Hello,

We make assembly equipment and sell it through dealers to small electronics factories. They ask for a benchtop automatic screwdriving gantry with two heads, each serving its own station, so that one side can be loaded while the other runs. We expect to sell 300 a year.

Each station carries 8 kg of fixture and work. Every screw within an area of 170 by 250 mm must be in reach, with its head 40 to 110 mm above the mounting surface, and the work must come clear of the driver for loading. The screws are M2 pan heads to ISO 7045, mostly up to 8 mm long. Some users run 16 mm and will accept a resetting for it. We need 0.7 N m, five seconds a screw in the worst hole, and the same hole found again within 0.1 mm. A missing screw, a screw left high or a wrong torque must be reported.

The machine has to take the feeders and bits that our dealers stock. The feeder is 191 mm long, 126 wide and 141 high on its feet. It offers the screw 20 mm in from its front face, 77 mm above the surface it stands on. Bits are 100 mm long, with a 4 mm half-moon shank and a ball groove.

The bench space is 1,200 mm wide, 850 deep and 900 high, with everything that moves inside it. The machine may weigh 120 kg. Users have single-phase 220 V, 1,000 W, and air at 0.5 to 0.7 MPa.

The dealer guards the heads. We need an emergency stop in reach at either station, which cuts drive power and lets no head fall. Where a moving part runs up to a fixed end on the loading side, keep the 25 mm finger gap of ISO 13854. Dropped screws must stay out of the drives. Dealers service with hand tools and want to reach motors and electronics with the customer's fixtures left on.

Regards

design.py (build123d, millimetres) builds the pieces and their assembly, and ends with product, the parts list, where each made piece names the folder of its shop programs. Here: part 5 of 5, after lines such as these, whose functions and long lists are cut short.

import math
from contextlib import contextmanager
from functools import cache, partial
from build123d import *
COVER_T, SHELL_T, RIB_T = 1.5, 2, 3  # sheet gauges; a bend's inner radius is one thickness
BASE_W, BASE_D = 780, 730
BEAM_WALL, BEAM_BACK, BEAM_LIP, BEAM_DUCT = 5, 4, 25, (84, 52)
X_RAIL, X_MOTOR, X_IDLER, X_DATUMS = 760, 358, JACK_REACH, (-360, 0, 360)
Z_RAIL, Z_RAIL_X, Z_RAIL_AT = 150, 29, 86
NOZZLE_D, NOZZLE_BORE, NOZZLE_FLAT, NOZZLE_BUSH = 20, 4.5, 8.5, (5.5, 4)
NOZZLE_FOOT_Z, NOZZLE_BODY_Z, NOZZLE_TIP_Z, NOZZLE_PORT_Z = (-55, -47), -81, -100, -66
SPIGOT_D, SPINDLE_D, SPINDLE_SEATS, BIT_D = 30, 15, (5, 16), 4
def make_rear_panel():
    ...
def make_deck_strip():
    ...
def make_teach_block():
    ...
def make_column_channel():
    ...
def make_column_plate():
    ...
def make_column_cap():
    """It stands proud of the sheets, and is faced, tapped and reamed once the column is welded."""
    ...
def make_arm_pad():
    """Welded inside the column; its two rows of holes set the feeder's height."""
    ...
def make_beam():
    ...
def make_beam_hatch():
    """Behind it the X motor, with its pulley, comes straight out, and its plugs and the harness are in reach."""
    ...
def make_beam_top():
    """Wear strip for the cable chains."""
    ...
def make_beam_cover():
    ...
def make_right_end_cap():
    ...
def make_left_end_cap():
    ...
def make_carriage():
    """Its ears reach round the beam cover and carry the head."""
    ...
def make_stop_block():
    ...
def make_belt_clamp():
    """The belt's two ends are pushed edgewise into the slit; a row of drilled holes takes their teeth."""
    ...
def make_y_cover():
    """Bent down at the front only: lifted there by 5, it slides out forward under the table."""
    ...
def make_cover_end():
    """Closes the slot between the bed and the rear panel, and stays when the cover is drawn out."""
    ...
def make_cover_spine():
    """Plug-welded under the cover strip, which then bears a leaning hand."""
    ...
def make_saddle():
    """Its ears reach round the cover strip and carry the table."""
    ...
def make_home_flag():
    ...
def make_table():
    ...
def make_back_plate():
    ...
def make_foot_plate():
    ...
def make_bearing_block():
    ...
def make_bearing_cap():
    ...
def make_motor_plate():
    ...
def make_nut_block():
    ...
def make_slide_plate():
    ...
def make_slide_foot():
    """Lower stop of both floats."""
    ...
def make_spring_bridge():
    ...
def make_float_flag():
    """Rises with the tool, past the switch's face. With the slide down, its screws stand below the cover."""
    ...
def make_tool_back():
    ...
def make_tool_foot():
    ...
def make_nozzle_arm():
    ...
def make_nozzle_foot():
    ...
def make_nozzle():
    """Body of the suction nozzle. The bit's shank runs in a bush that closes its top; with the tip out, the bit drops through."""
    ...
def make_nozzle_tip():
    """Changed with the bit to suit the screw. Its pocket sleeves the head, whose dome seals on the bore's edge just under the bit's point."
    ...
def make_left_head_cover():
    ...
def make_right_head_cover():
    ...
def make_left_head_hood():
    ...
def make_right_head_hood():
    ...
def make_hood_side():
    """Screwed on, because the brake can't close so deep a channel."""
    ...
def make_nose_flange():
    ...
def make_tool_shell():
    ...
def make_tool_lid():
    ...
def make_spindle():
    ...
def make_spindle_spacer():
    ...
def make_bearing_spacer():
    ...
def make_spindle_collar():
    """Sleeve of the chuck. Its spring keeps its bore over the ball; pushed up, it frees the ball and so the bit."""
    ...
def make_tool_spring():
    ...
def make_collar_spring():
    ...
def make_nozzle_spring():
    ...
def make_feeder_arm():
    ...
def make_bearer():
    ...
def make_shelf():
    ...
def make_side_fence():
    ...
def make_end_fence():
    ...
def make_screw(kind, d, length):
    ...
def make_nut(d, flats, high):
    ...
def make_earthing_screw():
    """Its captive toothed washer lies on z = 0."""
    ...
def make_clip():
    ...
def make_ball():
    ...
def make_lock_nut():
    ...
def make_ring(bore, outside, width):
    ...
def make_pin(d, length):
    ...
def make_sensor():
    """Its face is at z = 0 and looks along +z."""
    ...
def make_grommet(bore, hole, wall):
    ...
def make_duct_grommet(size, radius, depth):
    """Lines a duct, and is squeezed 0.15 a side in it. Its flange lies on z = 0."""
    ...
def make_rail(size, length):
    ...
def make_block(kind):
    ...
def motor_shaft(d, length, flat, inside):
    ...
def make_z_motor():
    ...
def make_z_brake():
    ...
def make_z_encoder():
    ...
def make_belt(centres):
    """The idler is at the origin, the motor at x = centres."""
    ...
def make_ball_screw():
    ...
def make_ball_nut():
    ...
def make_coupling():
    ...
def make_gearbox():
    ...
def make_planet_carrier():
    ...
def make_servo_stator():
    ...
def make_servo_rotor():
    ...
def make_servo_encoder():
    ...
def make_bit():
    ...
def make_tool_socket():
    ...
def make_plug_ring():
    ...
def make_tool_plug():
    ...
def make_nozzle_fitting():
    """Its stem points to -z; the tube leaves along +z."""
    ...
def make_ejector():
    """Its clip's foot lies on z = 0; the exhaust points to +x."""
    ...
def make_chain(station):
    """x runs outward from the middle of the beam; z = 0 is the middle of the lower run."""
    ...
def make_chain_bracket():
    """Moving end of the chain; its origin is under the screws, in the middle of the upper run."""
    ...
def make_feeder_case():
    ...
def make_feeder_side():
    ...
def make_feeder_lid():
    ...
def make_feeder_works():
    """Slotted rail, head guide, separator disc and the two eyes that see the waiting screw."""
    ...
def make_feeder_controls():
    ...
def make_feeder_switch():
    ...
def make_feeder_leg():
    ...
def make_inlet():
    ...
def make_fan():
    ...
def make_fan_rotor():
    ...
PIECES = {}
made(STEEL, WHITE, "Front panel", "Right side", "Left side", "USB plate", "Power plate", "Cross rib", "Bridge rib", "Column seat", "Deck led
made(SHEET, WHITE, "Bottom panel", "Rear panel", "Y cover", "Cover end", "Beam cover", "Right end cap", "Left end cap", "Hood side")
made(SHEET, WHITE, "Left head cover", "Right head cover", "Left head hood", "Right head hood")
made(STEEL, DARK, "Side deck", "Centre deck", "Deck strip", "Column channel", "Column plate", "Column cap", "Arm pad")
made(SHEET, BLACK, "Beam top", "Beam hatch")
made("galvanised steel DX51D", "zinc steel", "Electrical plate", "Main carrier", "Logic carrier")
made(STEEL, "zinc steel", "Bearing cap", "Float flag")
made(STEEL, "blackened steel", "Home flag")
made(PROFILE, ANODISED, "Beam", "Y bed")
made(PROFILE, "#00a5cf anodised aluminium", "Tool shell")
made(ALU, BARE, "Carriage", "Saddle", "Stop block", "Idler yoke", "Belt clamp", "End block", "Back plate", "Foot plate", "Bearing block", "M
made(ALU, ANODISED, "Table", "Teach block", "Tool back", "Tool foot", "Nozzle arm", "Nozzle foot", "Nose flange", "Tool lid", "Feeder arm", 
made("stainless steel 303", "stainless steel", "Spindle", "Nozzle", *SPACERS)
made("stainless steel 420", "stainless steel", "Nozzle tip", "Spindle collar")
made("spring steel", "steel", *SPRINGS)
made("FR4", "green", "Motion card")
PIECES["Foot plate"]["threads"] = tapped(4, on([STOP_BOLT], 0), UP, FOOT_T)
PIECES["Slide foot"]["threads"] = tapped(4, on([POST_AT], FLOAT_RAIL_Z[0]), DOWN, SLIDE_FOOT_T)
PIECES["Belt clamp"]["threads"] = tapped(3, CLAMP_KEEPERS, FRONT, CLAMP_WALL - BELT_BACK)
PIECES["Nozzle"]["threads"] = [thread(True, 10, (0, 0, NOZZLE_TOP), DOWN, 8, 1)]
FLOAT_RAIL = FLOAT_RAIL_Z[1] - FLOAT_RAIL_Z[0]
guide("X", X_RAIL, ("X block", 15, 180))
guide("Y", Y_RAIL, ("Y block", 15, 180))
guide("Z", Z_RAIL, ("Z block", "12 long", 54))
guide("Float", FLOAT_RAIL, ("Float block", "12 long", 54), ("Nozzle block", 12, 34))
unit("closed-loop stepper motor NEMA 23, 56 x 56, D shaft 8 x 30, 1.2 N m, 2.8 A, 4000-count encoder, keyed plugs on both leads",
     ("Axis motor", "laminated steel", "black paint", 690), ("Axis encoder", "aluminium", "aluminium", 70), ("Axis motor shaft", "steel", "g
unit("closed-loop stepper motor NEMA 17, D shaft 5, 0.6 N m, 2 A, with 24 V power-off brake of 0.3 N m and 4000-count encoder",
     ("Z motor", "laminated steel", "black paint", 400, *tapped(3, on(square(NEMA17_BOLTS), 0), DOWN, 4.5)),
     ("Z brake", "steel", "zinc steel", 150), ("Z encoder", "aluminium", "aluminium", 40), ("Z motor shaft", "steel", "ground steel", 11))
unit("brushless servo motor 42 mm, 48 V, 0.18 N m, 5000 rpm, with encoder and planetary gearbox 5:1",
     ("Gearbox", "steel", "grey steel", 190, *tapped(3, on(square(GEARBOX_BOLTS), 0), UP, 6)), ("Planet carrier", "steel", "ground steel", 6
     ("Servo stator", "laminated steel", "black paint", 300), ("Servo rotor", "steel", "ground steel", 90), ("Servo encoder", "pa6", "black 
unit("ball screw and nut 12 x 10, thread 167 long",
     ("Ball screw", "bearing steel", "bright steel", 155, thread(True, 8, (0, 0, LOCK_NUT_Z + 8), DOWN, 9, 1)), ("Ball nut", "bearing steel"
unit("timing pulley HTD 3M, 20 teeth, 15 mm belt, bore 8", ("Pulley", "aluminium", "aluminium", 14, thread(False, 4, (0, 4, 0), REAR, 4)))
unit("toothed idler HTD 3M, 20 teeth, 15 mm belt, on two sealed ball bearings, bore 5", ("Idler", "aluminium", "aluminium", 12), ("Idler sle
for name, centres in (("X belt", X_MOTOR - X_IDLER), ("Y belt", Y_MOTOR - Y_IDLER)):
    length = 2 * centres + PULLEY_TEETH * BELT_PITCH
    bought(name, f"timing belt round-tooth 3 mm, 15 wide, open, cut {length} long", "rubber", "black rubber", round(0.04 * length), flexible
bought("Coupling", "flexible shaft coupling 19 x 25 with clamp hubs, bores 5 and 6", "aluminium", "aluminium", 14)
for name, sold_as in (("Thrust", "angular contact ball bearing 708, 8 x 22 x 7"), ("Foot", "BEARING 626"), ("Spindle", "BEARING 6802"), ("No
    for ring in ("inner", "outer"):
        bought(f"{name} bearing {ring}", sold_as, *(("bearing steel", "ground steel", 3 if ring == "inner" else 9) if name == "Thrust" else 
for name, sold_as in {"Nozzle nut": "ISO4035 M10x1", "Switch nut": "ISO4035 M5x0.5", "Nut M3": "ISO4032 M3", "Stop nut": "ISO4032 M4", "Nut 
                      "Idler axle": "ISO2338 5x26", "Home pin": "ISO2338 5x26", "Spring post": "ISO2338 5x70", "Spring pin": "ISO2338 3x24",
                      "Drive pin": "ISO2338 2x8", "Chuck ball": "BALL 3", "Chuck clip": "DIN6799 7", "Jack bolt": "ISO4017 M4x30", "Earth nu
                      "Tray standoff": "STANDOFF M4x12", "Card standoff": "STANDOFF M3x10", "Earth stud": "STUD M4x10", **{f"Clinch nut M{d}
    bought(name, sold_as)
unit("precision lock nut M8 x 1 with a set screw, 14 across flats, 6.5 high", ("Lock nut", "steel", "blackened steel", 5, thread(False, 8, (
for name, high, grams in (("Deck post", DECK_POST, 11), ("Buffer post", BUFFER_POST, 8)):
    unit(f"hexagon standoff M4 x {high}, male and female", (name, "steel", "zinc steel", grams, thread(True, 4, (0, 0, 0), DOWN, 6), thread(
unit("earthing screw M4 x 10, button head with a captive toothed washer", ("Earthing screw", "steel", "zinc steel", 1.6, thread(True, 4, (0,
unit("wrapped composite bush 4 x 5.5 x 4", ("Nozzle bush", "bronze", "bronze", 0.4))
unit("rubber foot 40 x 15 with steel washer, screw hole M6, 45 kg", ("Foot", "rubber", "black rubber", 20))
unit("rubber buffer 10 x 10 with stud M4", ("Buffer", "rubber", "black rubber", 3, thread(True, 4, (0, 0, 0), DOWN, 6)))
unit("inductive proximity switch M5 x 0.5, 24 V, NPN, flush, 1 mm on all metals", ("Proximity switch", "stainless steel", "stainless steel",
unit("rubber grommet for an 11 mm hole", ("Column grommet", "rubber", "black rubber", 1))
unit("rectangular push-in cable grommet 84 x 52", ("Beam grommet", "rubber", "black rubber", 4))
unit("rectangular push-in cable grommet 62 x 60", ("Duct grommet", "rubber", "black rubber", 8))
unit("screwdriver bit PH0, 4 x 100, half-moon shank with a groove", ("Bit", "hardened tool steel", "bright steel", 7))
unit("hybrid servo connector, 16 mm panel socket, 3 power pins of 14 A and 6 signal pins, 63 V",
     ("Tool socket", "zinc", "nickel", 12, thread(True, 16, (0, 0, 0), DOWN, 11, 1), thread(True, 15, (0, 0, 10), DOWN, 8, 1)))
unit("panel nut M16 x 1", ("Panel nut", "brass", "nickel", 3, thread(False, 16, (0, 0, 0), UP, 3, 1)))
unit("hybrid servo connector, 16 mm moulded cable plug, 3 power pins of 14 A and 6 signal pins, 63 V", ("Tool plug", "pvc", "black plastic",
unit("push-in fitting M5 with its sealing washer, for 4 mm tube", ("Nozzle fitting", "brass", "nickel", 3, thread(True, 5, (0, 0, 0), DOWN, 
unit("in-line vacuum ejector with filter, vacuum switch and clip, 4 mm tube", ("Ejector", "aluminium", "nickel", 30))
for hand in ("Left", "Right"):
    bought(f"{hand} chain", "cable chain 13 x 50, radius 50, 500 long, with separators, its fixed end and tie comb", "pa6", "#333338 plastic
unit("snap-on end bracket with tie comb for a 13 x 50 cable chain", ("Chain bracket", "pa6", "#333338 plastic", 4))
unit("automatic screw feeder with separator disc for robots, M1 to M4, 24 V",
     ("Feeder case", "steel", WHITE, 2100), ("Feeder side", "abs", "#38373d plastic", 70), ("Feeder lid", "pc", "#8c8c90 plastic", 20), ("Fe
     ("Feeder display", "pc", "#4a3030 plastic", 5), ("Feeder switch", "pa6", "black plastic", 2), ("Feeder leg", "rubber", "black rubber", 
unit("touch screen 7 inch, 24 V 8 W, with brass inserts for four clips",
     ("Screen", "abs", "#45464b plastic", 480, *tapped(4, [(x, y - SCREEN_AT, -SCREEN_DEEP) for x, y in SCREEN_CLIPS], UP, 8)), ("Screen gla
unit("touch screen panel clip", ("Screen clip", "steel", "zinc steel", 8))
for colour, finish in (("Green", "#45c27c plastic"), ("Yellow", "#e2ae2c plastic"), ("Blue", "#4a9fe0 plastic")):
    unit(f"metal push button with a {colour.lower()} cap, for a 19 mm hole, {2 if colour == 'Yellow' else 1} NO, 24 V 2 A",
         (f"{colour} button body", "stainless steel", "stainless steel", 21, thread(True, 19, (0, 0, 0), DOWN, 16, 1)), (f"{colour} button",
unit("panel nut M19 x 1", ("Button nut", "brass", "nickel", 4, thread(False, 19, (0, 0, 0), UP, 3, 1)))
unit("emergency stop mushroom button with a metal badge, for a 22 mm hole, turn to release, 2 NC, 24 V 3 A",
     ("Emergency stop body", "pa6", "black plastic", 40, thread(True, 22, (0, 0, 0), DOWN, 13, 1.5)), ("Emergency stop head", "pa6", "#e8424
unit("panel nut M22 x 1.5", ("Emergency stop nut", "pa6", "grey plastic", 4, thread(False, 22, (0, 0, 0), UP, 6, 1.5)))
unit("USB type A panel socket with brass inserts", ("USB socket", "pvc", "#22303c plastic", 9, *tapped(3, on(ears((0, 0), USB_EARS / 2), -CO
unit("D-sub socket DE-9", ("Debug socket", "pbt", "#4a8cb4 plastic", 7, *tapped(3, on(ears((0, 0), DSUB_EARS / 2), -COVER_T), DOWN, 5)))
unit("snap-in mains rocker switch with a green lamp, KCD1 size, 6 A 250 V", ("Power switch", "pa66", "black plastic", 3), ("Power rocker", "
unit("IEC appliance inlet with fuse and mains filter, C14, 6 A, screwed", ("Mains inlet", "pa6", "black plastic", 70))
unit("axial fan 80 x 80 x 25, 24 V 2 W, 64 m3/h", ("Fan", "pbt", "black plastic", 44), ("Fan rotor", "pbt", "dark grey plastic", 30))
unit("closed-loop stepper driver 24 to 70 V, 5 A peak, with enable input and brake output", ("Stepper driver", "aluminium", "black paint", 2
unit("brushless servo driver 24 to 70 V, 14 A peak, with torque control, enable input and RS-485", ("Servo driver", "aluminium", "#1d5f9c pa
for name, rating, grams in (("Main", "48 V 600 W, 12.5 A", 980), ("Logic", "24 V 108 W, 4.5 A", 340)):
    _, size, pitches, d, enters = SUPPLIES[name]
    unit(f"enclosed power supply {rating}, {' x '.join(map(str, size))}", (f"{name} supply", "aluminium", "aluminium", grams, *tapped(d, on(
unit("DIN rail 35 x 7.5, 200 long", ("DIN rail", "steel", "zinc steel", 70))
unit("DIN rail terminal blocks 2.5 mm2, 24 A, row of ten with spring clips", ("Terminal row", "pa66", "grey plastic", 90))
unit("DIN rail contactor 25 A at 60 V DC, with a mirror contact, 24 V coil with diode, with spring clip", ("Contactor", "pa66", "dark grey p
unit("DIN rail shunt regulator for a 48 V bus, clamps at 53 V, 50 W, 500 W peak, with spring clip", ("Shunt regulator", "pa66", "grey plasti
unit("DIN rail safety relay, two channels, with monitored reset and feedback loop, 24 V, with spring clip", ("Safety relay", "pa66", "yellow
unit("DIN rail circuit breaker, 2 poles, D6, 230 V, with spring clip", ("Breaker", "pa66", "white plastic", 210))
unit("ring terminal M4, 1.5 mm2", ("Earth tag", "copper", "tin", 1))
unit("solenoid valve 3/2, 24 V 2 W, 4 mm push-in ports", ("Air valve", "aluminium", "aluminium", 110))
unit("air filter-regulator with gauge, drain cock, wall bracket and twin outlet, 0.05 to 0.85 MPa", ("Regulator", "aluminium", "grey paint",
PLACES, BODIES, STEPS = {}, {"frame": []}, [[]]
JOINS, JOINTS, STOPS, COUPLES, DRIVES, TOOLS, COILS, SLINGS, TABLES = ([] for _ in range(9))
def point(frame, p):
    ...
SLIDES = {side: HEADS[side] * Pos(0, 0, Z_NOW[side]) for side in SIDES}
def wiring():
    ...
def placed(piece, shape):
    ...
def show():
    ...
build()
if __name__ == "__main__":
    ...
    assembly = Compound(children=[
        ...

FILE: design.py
        *placed("Deck strip", make_deck_strip()),  # Deck strip
        *placed("Earthing screw", make_earthing_screw()),  # Earthing screw
        *placed("Proximity switch", make_sensor()),  # Proximity switch
        *placed("Switch nut", make_nut(5, 8, 2.5)),  # Switch nut
        *placed("Teach block", make_teach_block()),  # Teach block
        *placed("Rear panel", make_rear_panel()),  # Rear panel
        *placed("Fan", make_fan()),  # Fan
        *placed("Fan rotor", make_fan_rotor()),  # Fan rotor
        *placed("Mains inlet", make_inlet()),  # Mains inlet
        *placed("Panel nut", make_nut(16, 19, 3)),  # Panel nut
        *placed("Belt clamp", make_belt_clamp()),  # Belt clamp
        *placed("Saddle", make_saddle()),  # Saddle
        *placed("Home flag", make_home_flag()),  # Home flag
        *placed("Y cover", make_y_cover()),  # Y cover
        *placed("Cover spine", make_cover_spine()),  # Cover spine
        *placed("Cover end", make_cover_end()),  # Cover end
        *placed("Table", make_table()),  # Table
        *placed("Column channel", make_column_channel()),  # Column channel
        *placed("Arm pad", make_arm_pad()),  # Arm pad
        *placed("Column cap", make_column_cap()),  # Column cap
        *placed("Column plate", make_column_plate()),  # Column plate
        *placed("Column grommet", make_grommet(5, 11, RIB_T)),  # Column grommet
        *placed("Beam", make_beam()),  # Beam
        *placed("X rail", make_rail(15, X_RAIL)),  # X rail
        *placed("X block", make_block(15)),  # X block
        *placed("Stop block", make_stop_block()),  # Stop block
        *placed("X belt", make_belt(X_MOTOR - X_IDLER)),  # X belt
        *placed("Carriage", make_carriage()),  # Carriage
        *placed("Beam top", make_beam_top()),  # Beam top
        *placed("Beam hatch", make_beam_hatch()),  # Beam hatch
        *placed("Beam grommet", make_duct_grommet(BEAM_DUCT, 6, COVER_T + BEAM_WALL)),  # Beam grommet
        *placed("Left end cap", make_left_end_cap()),  # Left end cap
        *placed("Right end cap", make_right_end_cap()),  # Right end cap
        *placed("Beam cover", make_beam_cover()),  # Beam cover
        *placed("Back plate", make_back_plate()),  # Back plate
        *placed("Z rail", make_rail(12, Z_RAIL)),  # Z rail
        *placed("Z block", make_block("12 long")),  # Z block
        *placed("Ball screw", make_ball_screw()),  # Ball screw
        *placed("Ball nut", make_ball_nut()),  # Ball nut
        *placed("Nut block", make_nut_block()),  # Nut block
        *placed("Home pin", make_pin(5, 26)),  # Home pin
        *placed("Bearing block", make_bearing_block()),  # Bearing block
        *placed("Thrust bearing inner", make_ring(8, 12, 7)),  # Thrust bearing inner
        *placed("Thrust bearing outer", make_ring(12.06, 22, 7)),  # Thrust bearing outer
        *placed("Lock nut", make_lock_nut()),  # Lock nut
        *placed("Bearing cap", make_bearing_cap()),  # Bearing cap
        *placed("Coupling", make_coupling()),  # Coupling
        *placed("Foot bearing inner", make_ring(6, 10.2, 6)),  # Foot bearing inner
        *placed("Foot bearing outer", make_ring(10.26, 19, 6)),  # Foot bearing outer
        *placed("Foot plate", make_foot_plate()),  # Foot plate
        *placed("Stop nut", make_nut(4, 7, 3.2)),  # Stop nut
        *placed("Motor plate", make_motor_plate()),  # Motor plate
        *placed("Z motor", make_z_motor()),  # Z motor
        *placed("Z brake", make_z_brake()),  # Z brake
        *placed("Z encoder", make_z_encoder()),  # Z encoder
        *placed("Z motor shaft", motor_shaft(5, 24, 15, 47.5)),  # Z motor shaft
        *placed("Slide plate", make_slide_plate()),  # Slide plate
        *placed("Float rail", make_rail(12, FLOAT_RAIL)),  # Float rail
        *placed("Float block", make_block("12 long")),  # Float block
        *placed("Nozzle block", make_block(12)),  # Nozzle block
        *placed("Slide foot", make_slide_foot()),  # Slide foot
        *placed("Nozzle arm", make_nozzle_arm()),  # Nozzle arm
        *placed("Spring pin", make_pin(3, 24)),  # Spring pin
        *placed("Nozzle foot", make_nozzle_foot()),  # Nozzle foot
        *placed("Nozzle", make_nozzle()),  # Nozzle
        *placed("Nozzle tip", make_nozzle_tip()),  # Nozzle tip
        *placed("Nozzle bush", make_ring(BIT_D + 0.04, *NOZZLE_BUSH)),  # Nozzle bush
        *placed("Nozzle nut", make_nut(10, 16, 5)),  # Nozzle nut
        *placed("Nozzle fitting", make_nozzle_fitting()),  # Nozzle fitting
        *placed("Nozzle spring", make_nozzle_spring()),  # Nozzle spring
        *placed("Tool back", make_tool_back()),  # Tool back
        *placed("Spring post", make_pin(5, 70)),  # Spring post
        *placed("Tool foot", make_tool_foot()),  # Tool foot
        *placed("Tool spring", make_tool_spring()),  # Tool spring
        *placed("Spring bridge", make_spring_bridge()),  # Spring bridge
        *placed("Float flag", make_float_flag()),  # Float flag
        *placed("Left chain", make_chain(-1)),  # Left chain
        *placed("Chain bracket", make_chain_bracket()),  # Chain bracket
        *placed("Left head hood", make_left_head_hood()),  # Left head hood
        *placed("Nut M3", make_nut(3, 5.5, 2.4)),  # Nut M3
        *placed("Hood side", make_hood_side()),  # Hood side
        *placed("Left head cover", make_left_head_cover()),  # Left head cover
        *placed("Ejector", make_ejector()),  # Ejector
        *placed("Right chain", make_chain(1)),  # Right chain
        *placed("Right head hood", make_right_head_hood()),  # Right head hood
        *placed("Right head cover", make_right_head_cover()),  # Right head cover
        *placed("Nose flange", make_nose_flange()),  # Nose flange
        *placed("Spindle bearing inner", make_ring(15, 17.9, 5)),  # Spindle bearing inner
        *placed("Spindle bearing outer", make_ring(17.96, 24, 5)),  # Spindle bearing outer
        *placed("Nose bearing inner", make_ring(15, 17.9, 5)),  # Nose bearing inner
        *placed("Nose bearing outer", make_ring(17.96, 24, 5)),  # Nose bearing outer
        *placed("Spindle", make_spindle()),  # Spindle
        *placed("Bit", make_bit()),  # Bit
        *placed("Spindle collar", make_spindle_collar()),  # Spindle collar
        *placed("Spindle spacer", make_spindle_spacer()),  # Spindle spacer
        *placed("Bearing spacer", make_bearing_spacer()),  # Bearing spacer
        *placed("Collar spring", make_collar_spring()),  # Collar spring
        *placed("Drive pin", make_pin(2, 8)),  # Drive pin
        *placed("Chuck ball", make_ball()),  # Chuck ball
        *placed("Chuck clip", make_clip()),  # Chuck clip
        *placed("Gearbox", make_gearbox()),  # Gearbox
        *placed("Planet carrier", make_planet_carrier()),  # Planet carrier
        *placed("Servo stator", make_servo_stator()),  # Servo stator
        *placed("Servo rotor", make_servo_rotor()),  # Servo rotor
        *placed("Servo encoder", make_servo_encoder()),  # Servo encoder
        *placed("Tool shell", make_tool_shell()),  # Tool shell
        *placed("Tool lid", make_tool_lid()),  # Tool lid
        *placed("Tool socket", make_tool_socket()),  # Tool socket
        *placed("Tool plug", make_tool_plug()),  # Tool plug
        *placed("Plug ring", make_plug_ring()),  # Plug ring
        *placed("Feeder arm", make_feeder_arm()),  # Feeder arm
        *placed("Bearer", make_bearer()),  # Bearer
        *placed("Shelf", make_shelf()),  # Shelf
        *placed("Side fence", make_side_fence()),  # Side fence
        *placed("End fence", make_end_fence()),  # End fence
        *placed("Feeder leg", make_feeder_leg()),  # Feeder leg
        *placed("Feeder case", make_feeder_case()),  # Feeder case
        *placed("Feeder lid", make_feeder_lid()),  # Feeder lid
        *placed("Feeder works", make_feeder_works()),  # Feeder works
        *placed("Feeder display", make_feeder_controls()),  # Feeder display
        *placed("Feeder side", make_feeder_side()),  # Feeder side
        *placed("Feeder switch", make_feeder_switch()),  # Feeder switch
        *placed("Button screw M3x4", make_screw("Button", 3, 4)),  # Button screw M3x4
        *placed("Button screw M3x6", make_screw("Button", 3, 6)),  # Button screw M3x6
        *placed("Button screw M3x8", make_screw("Button", 3, 8)),  # Button screw M3x8
        *placed("Button screw M3x10", make_screw("Button", 3, 10)),  # Button screw M3x10
        *placed("Button screw M3x16", make_screw("Button", 3, 16)),  # Button screw M3x16
        *placed("Button screw M4x6", make_screw("Button", 4, 6)),  # Button screw M4x6
        *placed("Button screw M4x8", make_screw("Button", 4, 8)),  # Button screw M4x8
        *placed("Button screw M4x10", make_screw("Button", 4, 10)),  # Button screw M4x10
        *placed("Button screw M4x30", make_screw("Button", 4, 30)),  # Button screw M4x30
        *placed("Button screw M5x16", make_screw("Button", 5, 16)),  # Button screw M5x16
        *placed("Button screw M6x8", make_screw("Button", 6, 8)),  # Button screw M6x8
        *placed("Button screw M6x16", make_screw("Button", 6, 16)),  # Button screw M6x16
        *placed("Cap screw M3x8", make_screw("Cap", 3, 8)),  # Cap screw M3x8
        *placed("Cap screw M3x10", make_screw("Cap", 3, 10)),  # Cap screw M3x10
        *placed("Cap screw M3x12", make_screw("Cap", 3, 12)),  # Cap screw M3x12
        *placed("Cap screw M3x20", make_screw("Cap", 3, 20)),  # Cap screw M3x20
        *placed("Cap screw M4x10", make_screw("Cap", 4, 10)),  # Cap screw M4x10
        *placed("Cap screw M4x12", make_screw("Cap", 4, 12)),  # Cap screw M4x12
        *placed("Cap screw M4x16", make_screw("Cap", 4, 16)),  # Cap screw M4x16
        *placed("Cap screw M4x25", make_screw("Cap", 4, 25)),  # Cap screw M4x25
        *placed("Cap screw M4x35", make_screw("Cap", 4, 35)),  # Cap screw M4x35
        *placed("Cap screw M4x40", make_screw("Cap", 4, 40)),  # Cap screw M4x40
        *placed("Cap screw M4x55", make_screw("Cap", 4, 55)),  # Cap screw M4x55
        *placed("Cap screw M5x12", make_screw("Cap", 5, 12)),  # Cap screw M5x12
        *placed("Cap screw M5x16", make_screw("Cap", 5, 16)),  # Cap screw M5x16
        *placed("Cap screw M5x20", make_screw("Cap", 5, 20)),  # Cap screw M5x20
        *placed("Cap screw M5x30", make_screw("Cap", 5, 30)),  # Cap screw M5x30
        *placed("Cap screw M6x16", make_screw("Cap", 6, 16)),  # Cap screw M6x16
        *placed("Cap screw M6x30", make_screw("Cap", 6, 30)),  # Cap screw M6x30
        *placed("Cap screw M8x16", make_screw("Cap", 8, 16)),  # Cap screw M8x16
        *placed("Set screw M3x3", make_screw("Set", 3, 3)),  # Set screw M3x3
        *placed("Set screw M3x6", make_screw("Set", 3, 6)),  # Set screw M3x6
        *placed("Set screw M4x4", make_screw("Set", 4, 4)),  # Set screw M4x4
        *placed("Set screw M4x12", make_screw("Set", 4, 12)),  # Set screw M4x12
        *placed("Dowel 3x8", make_pin(3, 8)),  # Dowel 3x8
        *placed("Dowel 3x10", make_pin(3, 10)),  # Dowel 3x10
        *placed("Dowel 4x10", make_pin(4, 10)),  # Dowel 4x10
        *placed("Dowel 4x12", make_pin(4, 12)),  # Dowel 4x12
        *placed("Dowel 4x16", make_pin(4, 16)),  # Dowel 4x16
        *placed("Dowel 5x12", make_pin(5, 12)),  # Dowel 5x12
        *placed("Dowel 6x16", make_pin(6, 16)),  # Dowel 6x16
    ])
    product = {
        "name": "Dual-head automatic screwdriving gantry",
        "yearly": 300,

        "pieces": PIECES,
        "bodies": BODIES,
        "joins": JOINS,
        "joints": JOINTS,
        "stops": STOPS,
        "couples": COUPLES,
        "drives": DRIVES,
        "tools": TOOLS,
        "springs": COILS,
        "slings": SLINGS,
        # Mains, 220 V 4.5 A, 1.5 mm2 cores: inlet with fuse and filter, rocker switch, D6 breaker; then both supplies.
        #   Earth runs from the inlet to a stud on the rear panel and to the terminal row; from there, one wire to a tag, to studs on the electrical plate and the welded shell, and to both supplies.
        #   Each deck plate is bonded to the shell by its earthing screws.
        # 48 V 12.5 A, main supply: through two contactors in series to the terminal row, and by 2 x 1.5 mm2 a station to its X, Y and Z stepper drivers (5 A peak) and its servo driver (14 A peak).
        #   The shunt regulator hangs on the drivers' side, and takes the 7 J that all axes give back in one stop; it clamps at 53 V, and the drivers bear 70.
        # 24 V 4.5 A, logic supply, by the terminal row: safety relay, contactor coils and motion card, which makes 5 V and 3.3 V for itself
        #   and feeds the screen, the fan, the feeders, the valves, the switches and the drivers' inputs and brake outputs.
        # X, Y and Z motors (2.8, 2.8 and 2 A): each has a 4 x 0.75 mm2 cable and an encoder cable to its own driver. Z brake (0.2 A): its cable to the Z driver, which switches the card's 24 V.
        #   Each stepper driver has step, direction, enable and alarm lines to the card.
        # Screwdriver servo (4.5 A, 11.3 A at its peak) and its encoder: the green cable, 3 x 1 mm2 and three pairs, by 14 A pins to its servo driver. It is threaded by its driver's end.
        #   Each servo driver has run, enable, done and fault lines to the card, and RS-485, by which the card sets torque, speed and angle for each screw and reads back what was reached.
        # X, Y and Z home switches, float switch, vacuum switch, feeder and valve: each has its cable to a plug of the card; so have the buttons, the screen and the fan.
        # Both emergency stops lie in series on the two channels of the safety relay, which drops both contactors and so parts the drivers from the supply and its capacitors, and tells the card.
        #   The card takes the enable lines away, and the drivers close the Z brakes. The relay picks up again only when a yellow button is pressed and both mirror contacts show that neither contactor has welded.
        # Air, 0.5 to 0.7 MPa: the filter-regulator outside on the right side, and for each head a valve, an ejector and the nozzle.
        "cables": wiring(),
        "order": STEPS[0],
        "show": show(),
        "carries": [{"on": [table], "newtons": 80} for table in TABLES],
        "spec": {"grams": 100000, "size": [None, BASE_D, 720], "volts": 220, "watts": 1000,
                 "flows": [{"of": "air", "bar": 0.6, "in": point(slide, (0, 0, NOZZLE_TIP_Z + 1)), "out": point(slide, (0, 15, NOZZLE_PORT_Z))} for slide in SLIDES.values()]},
    }
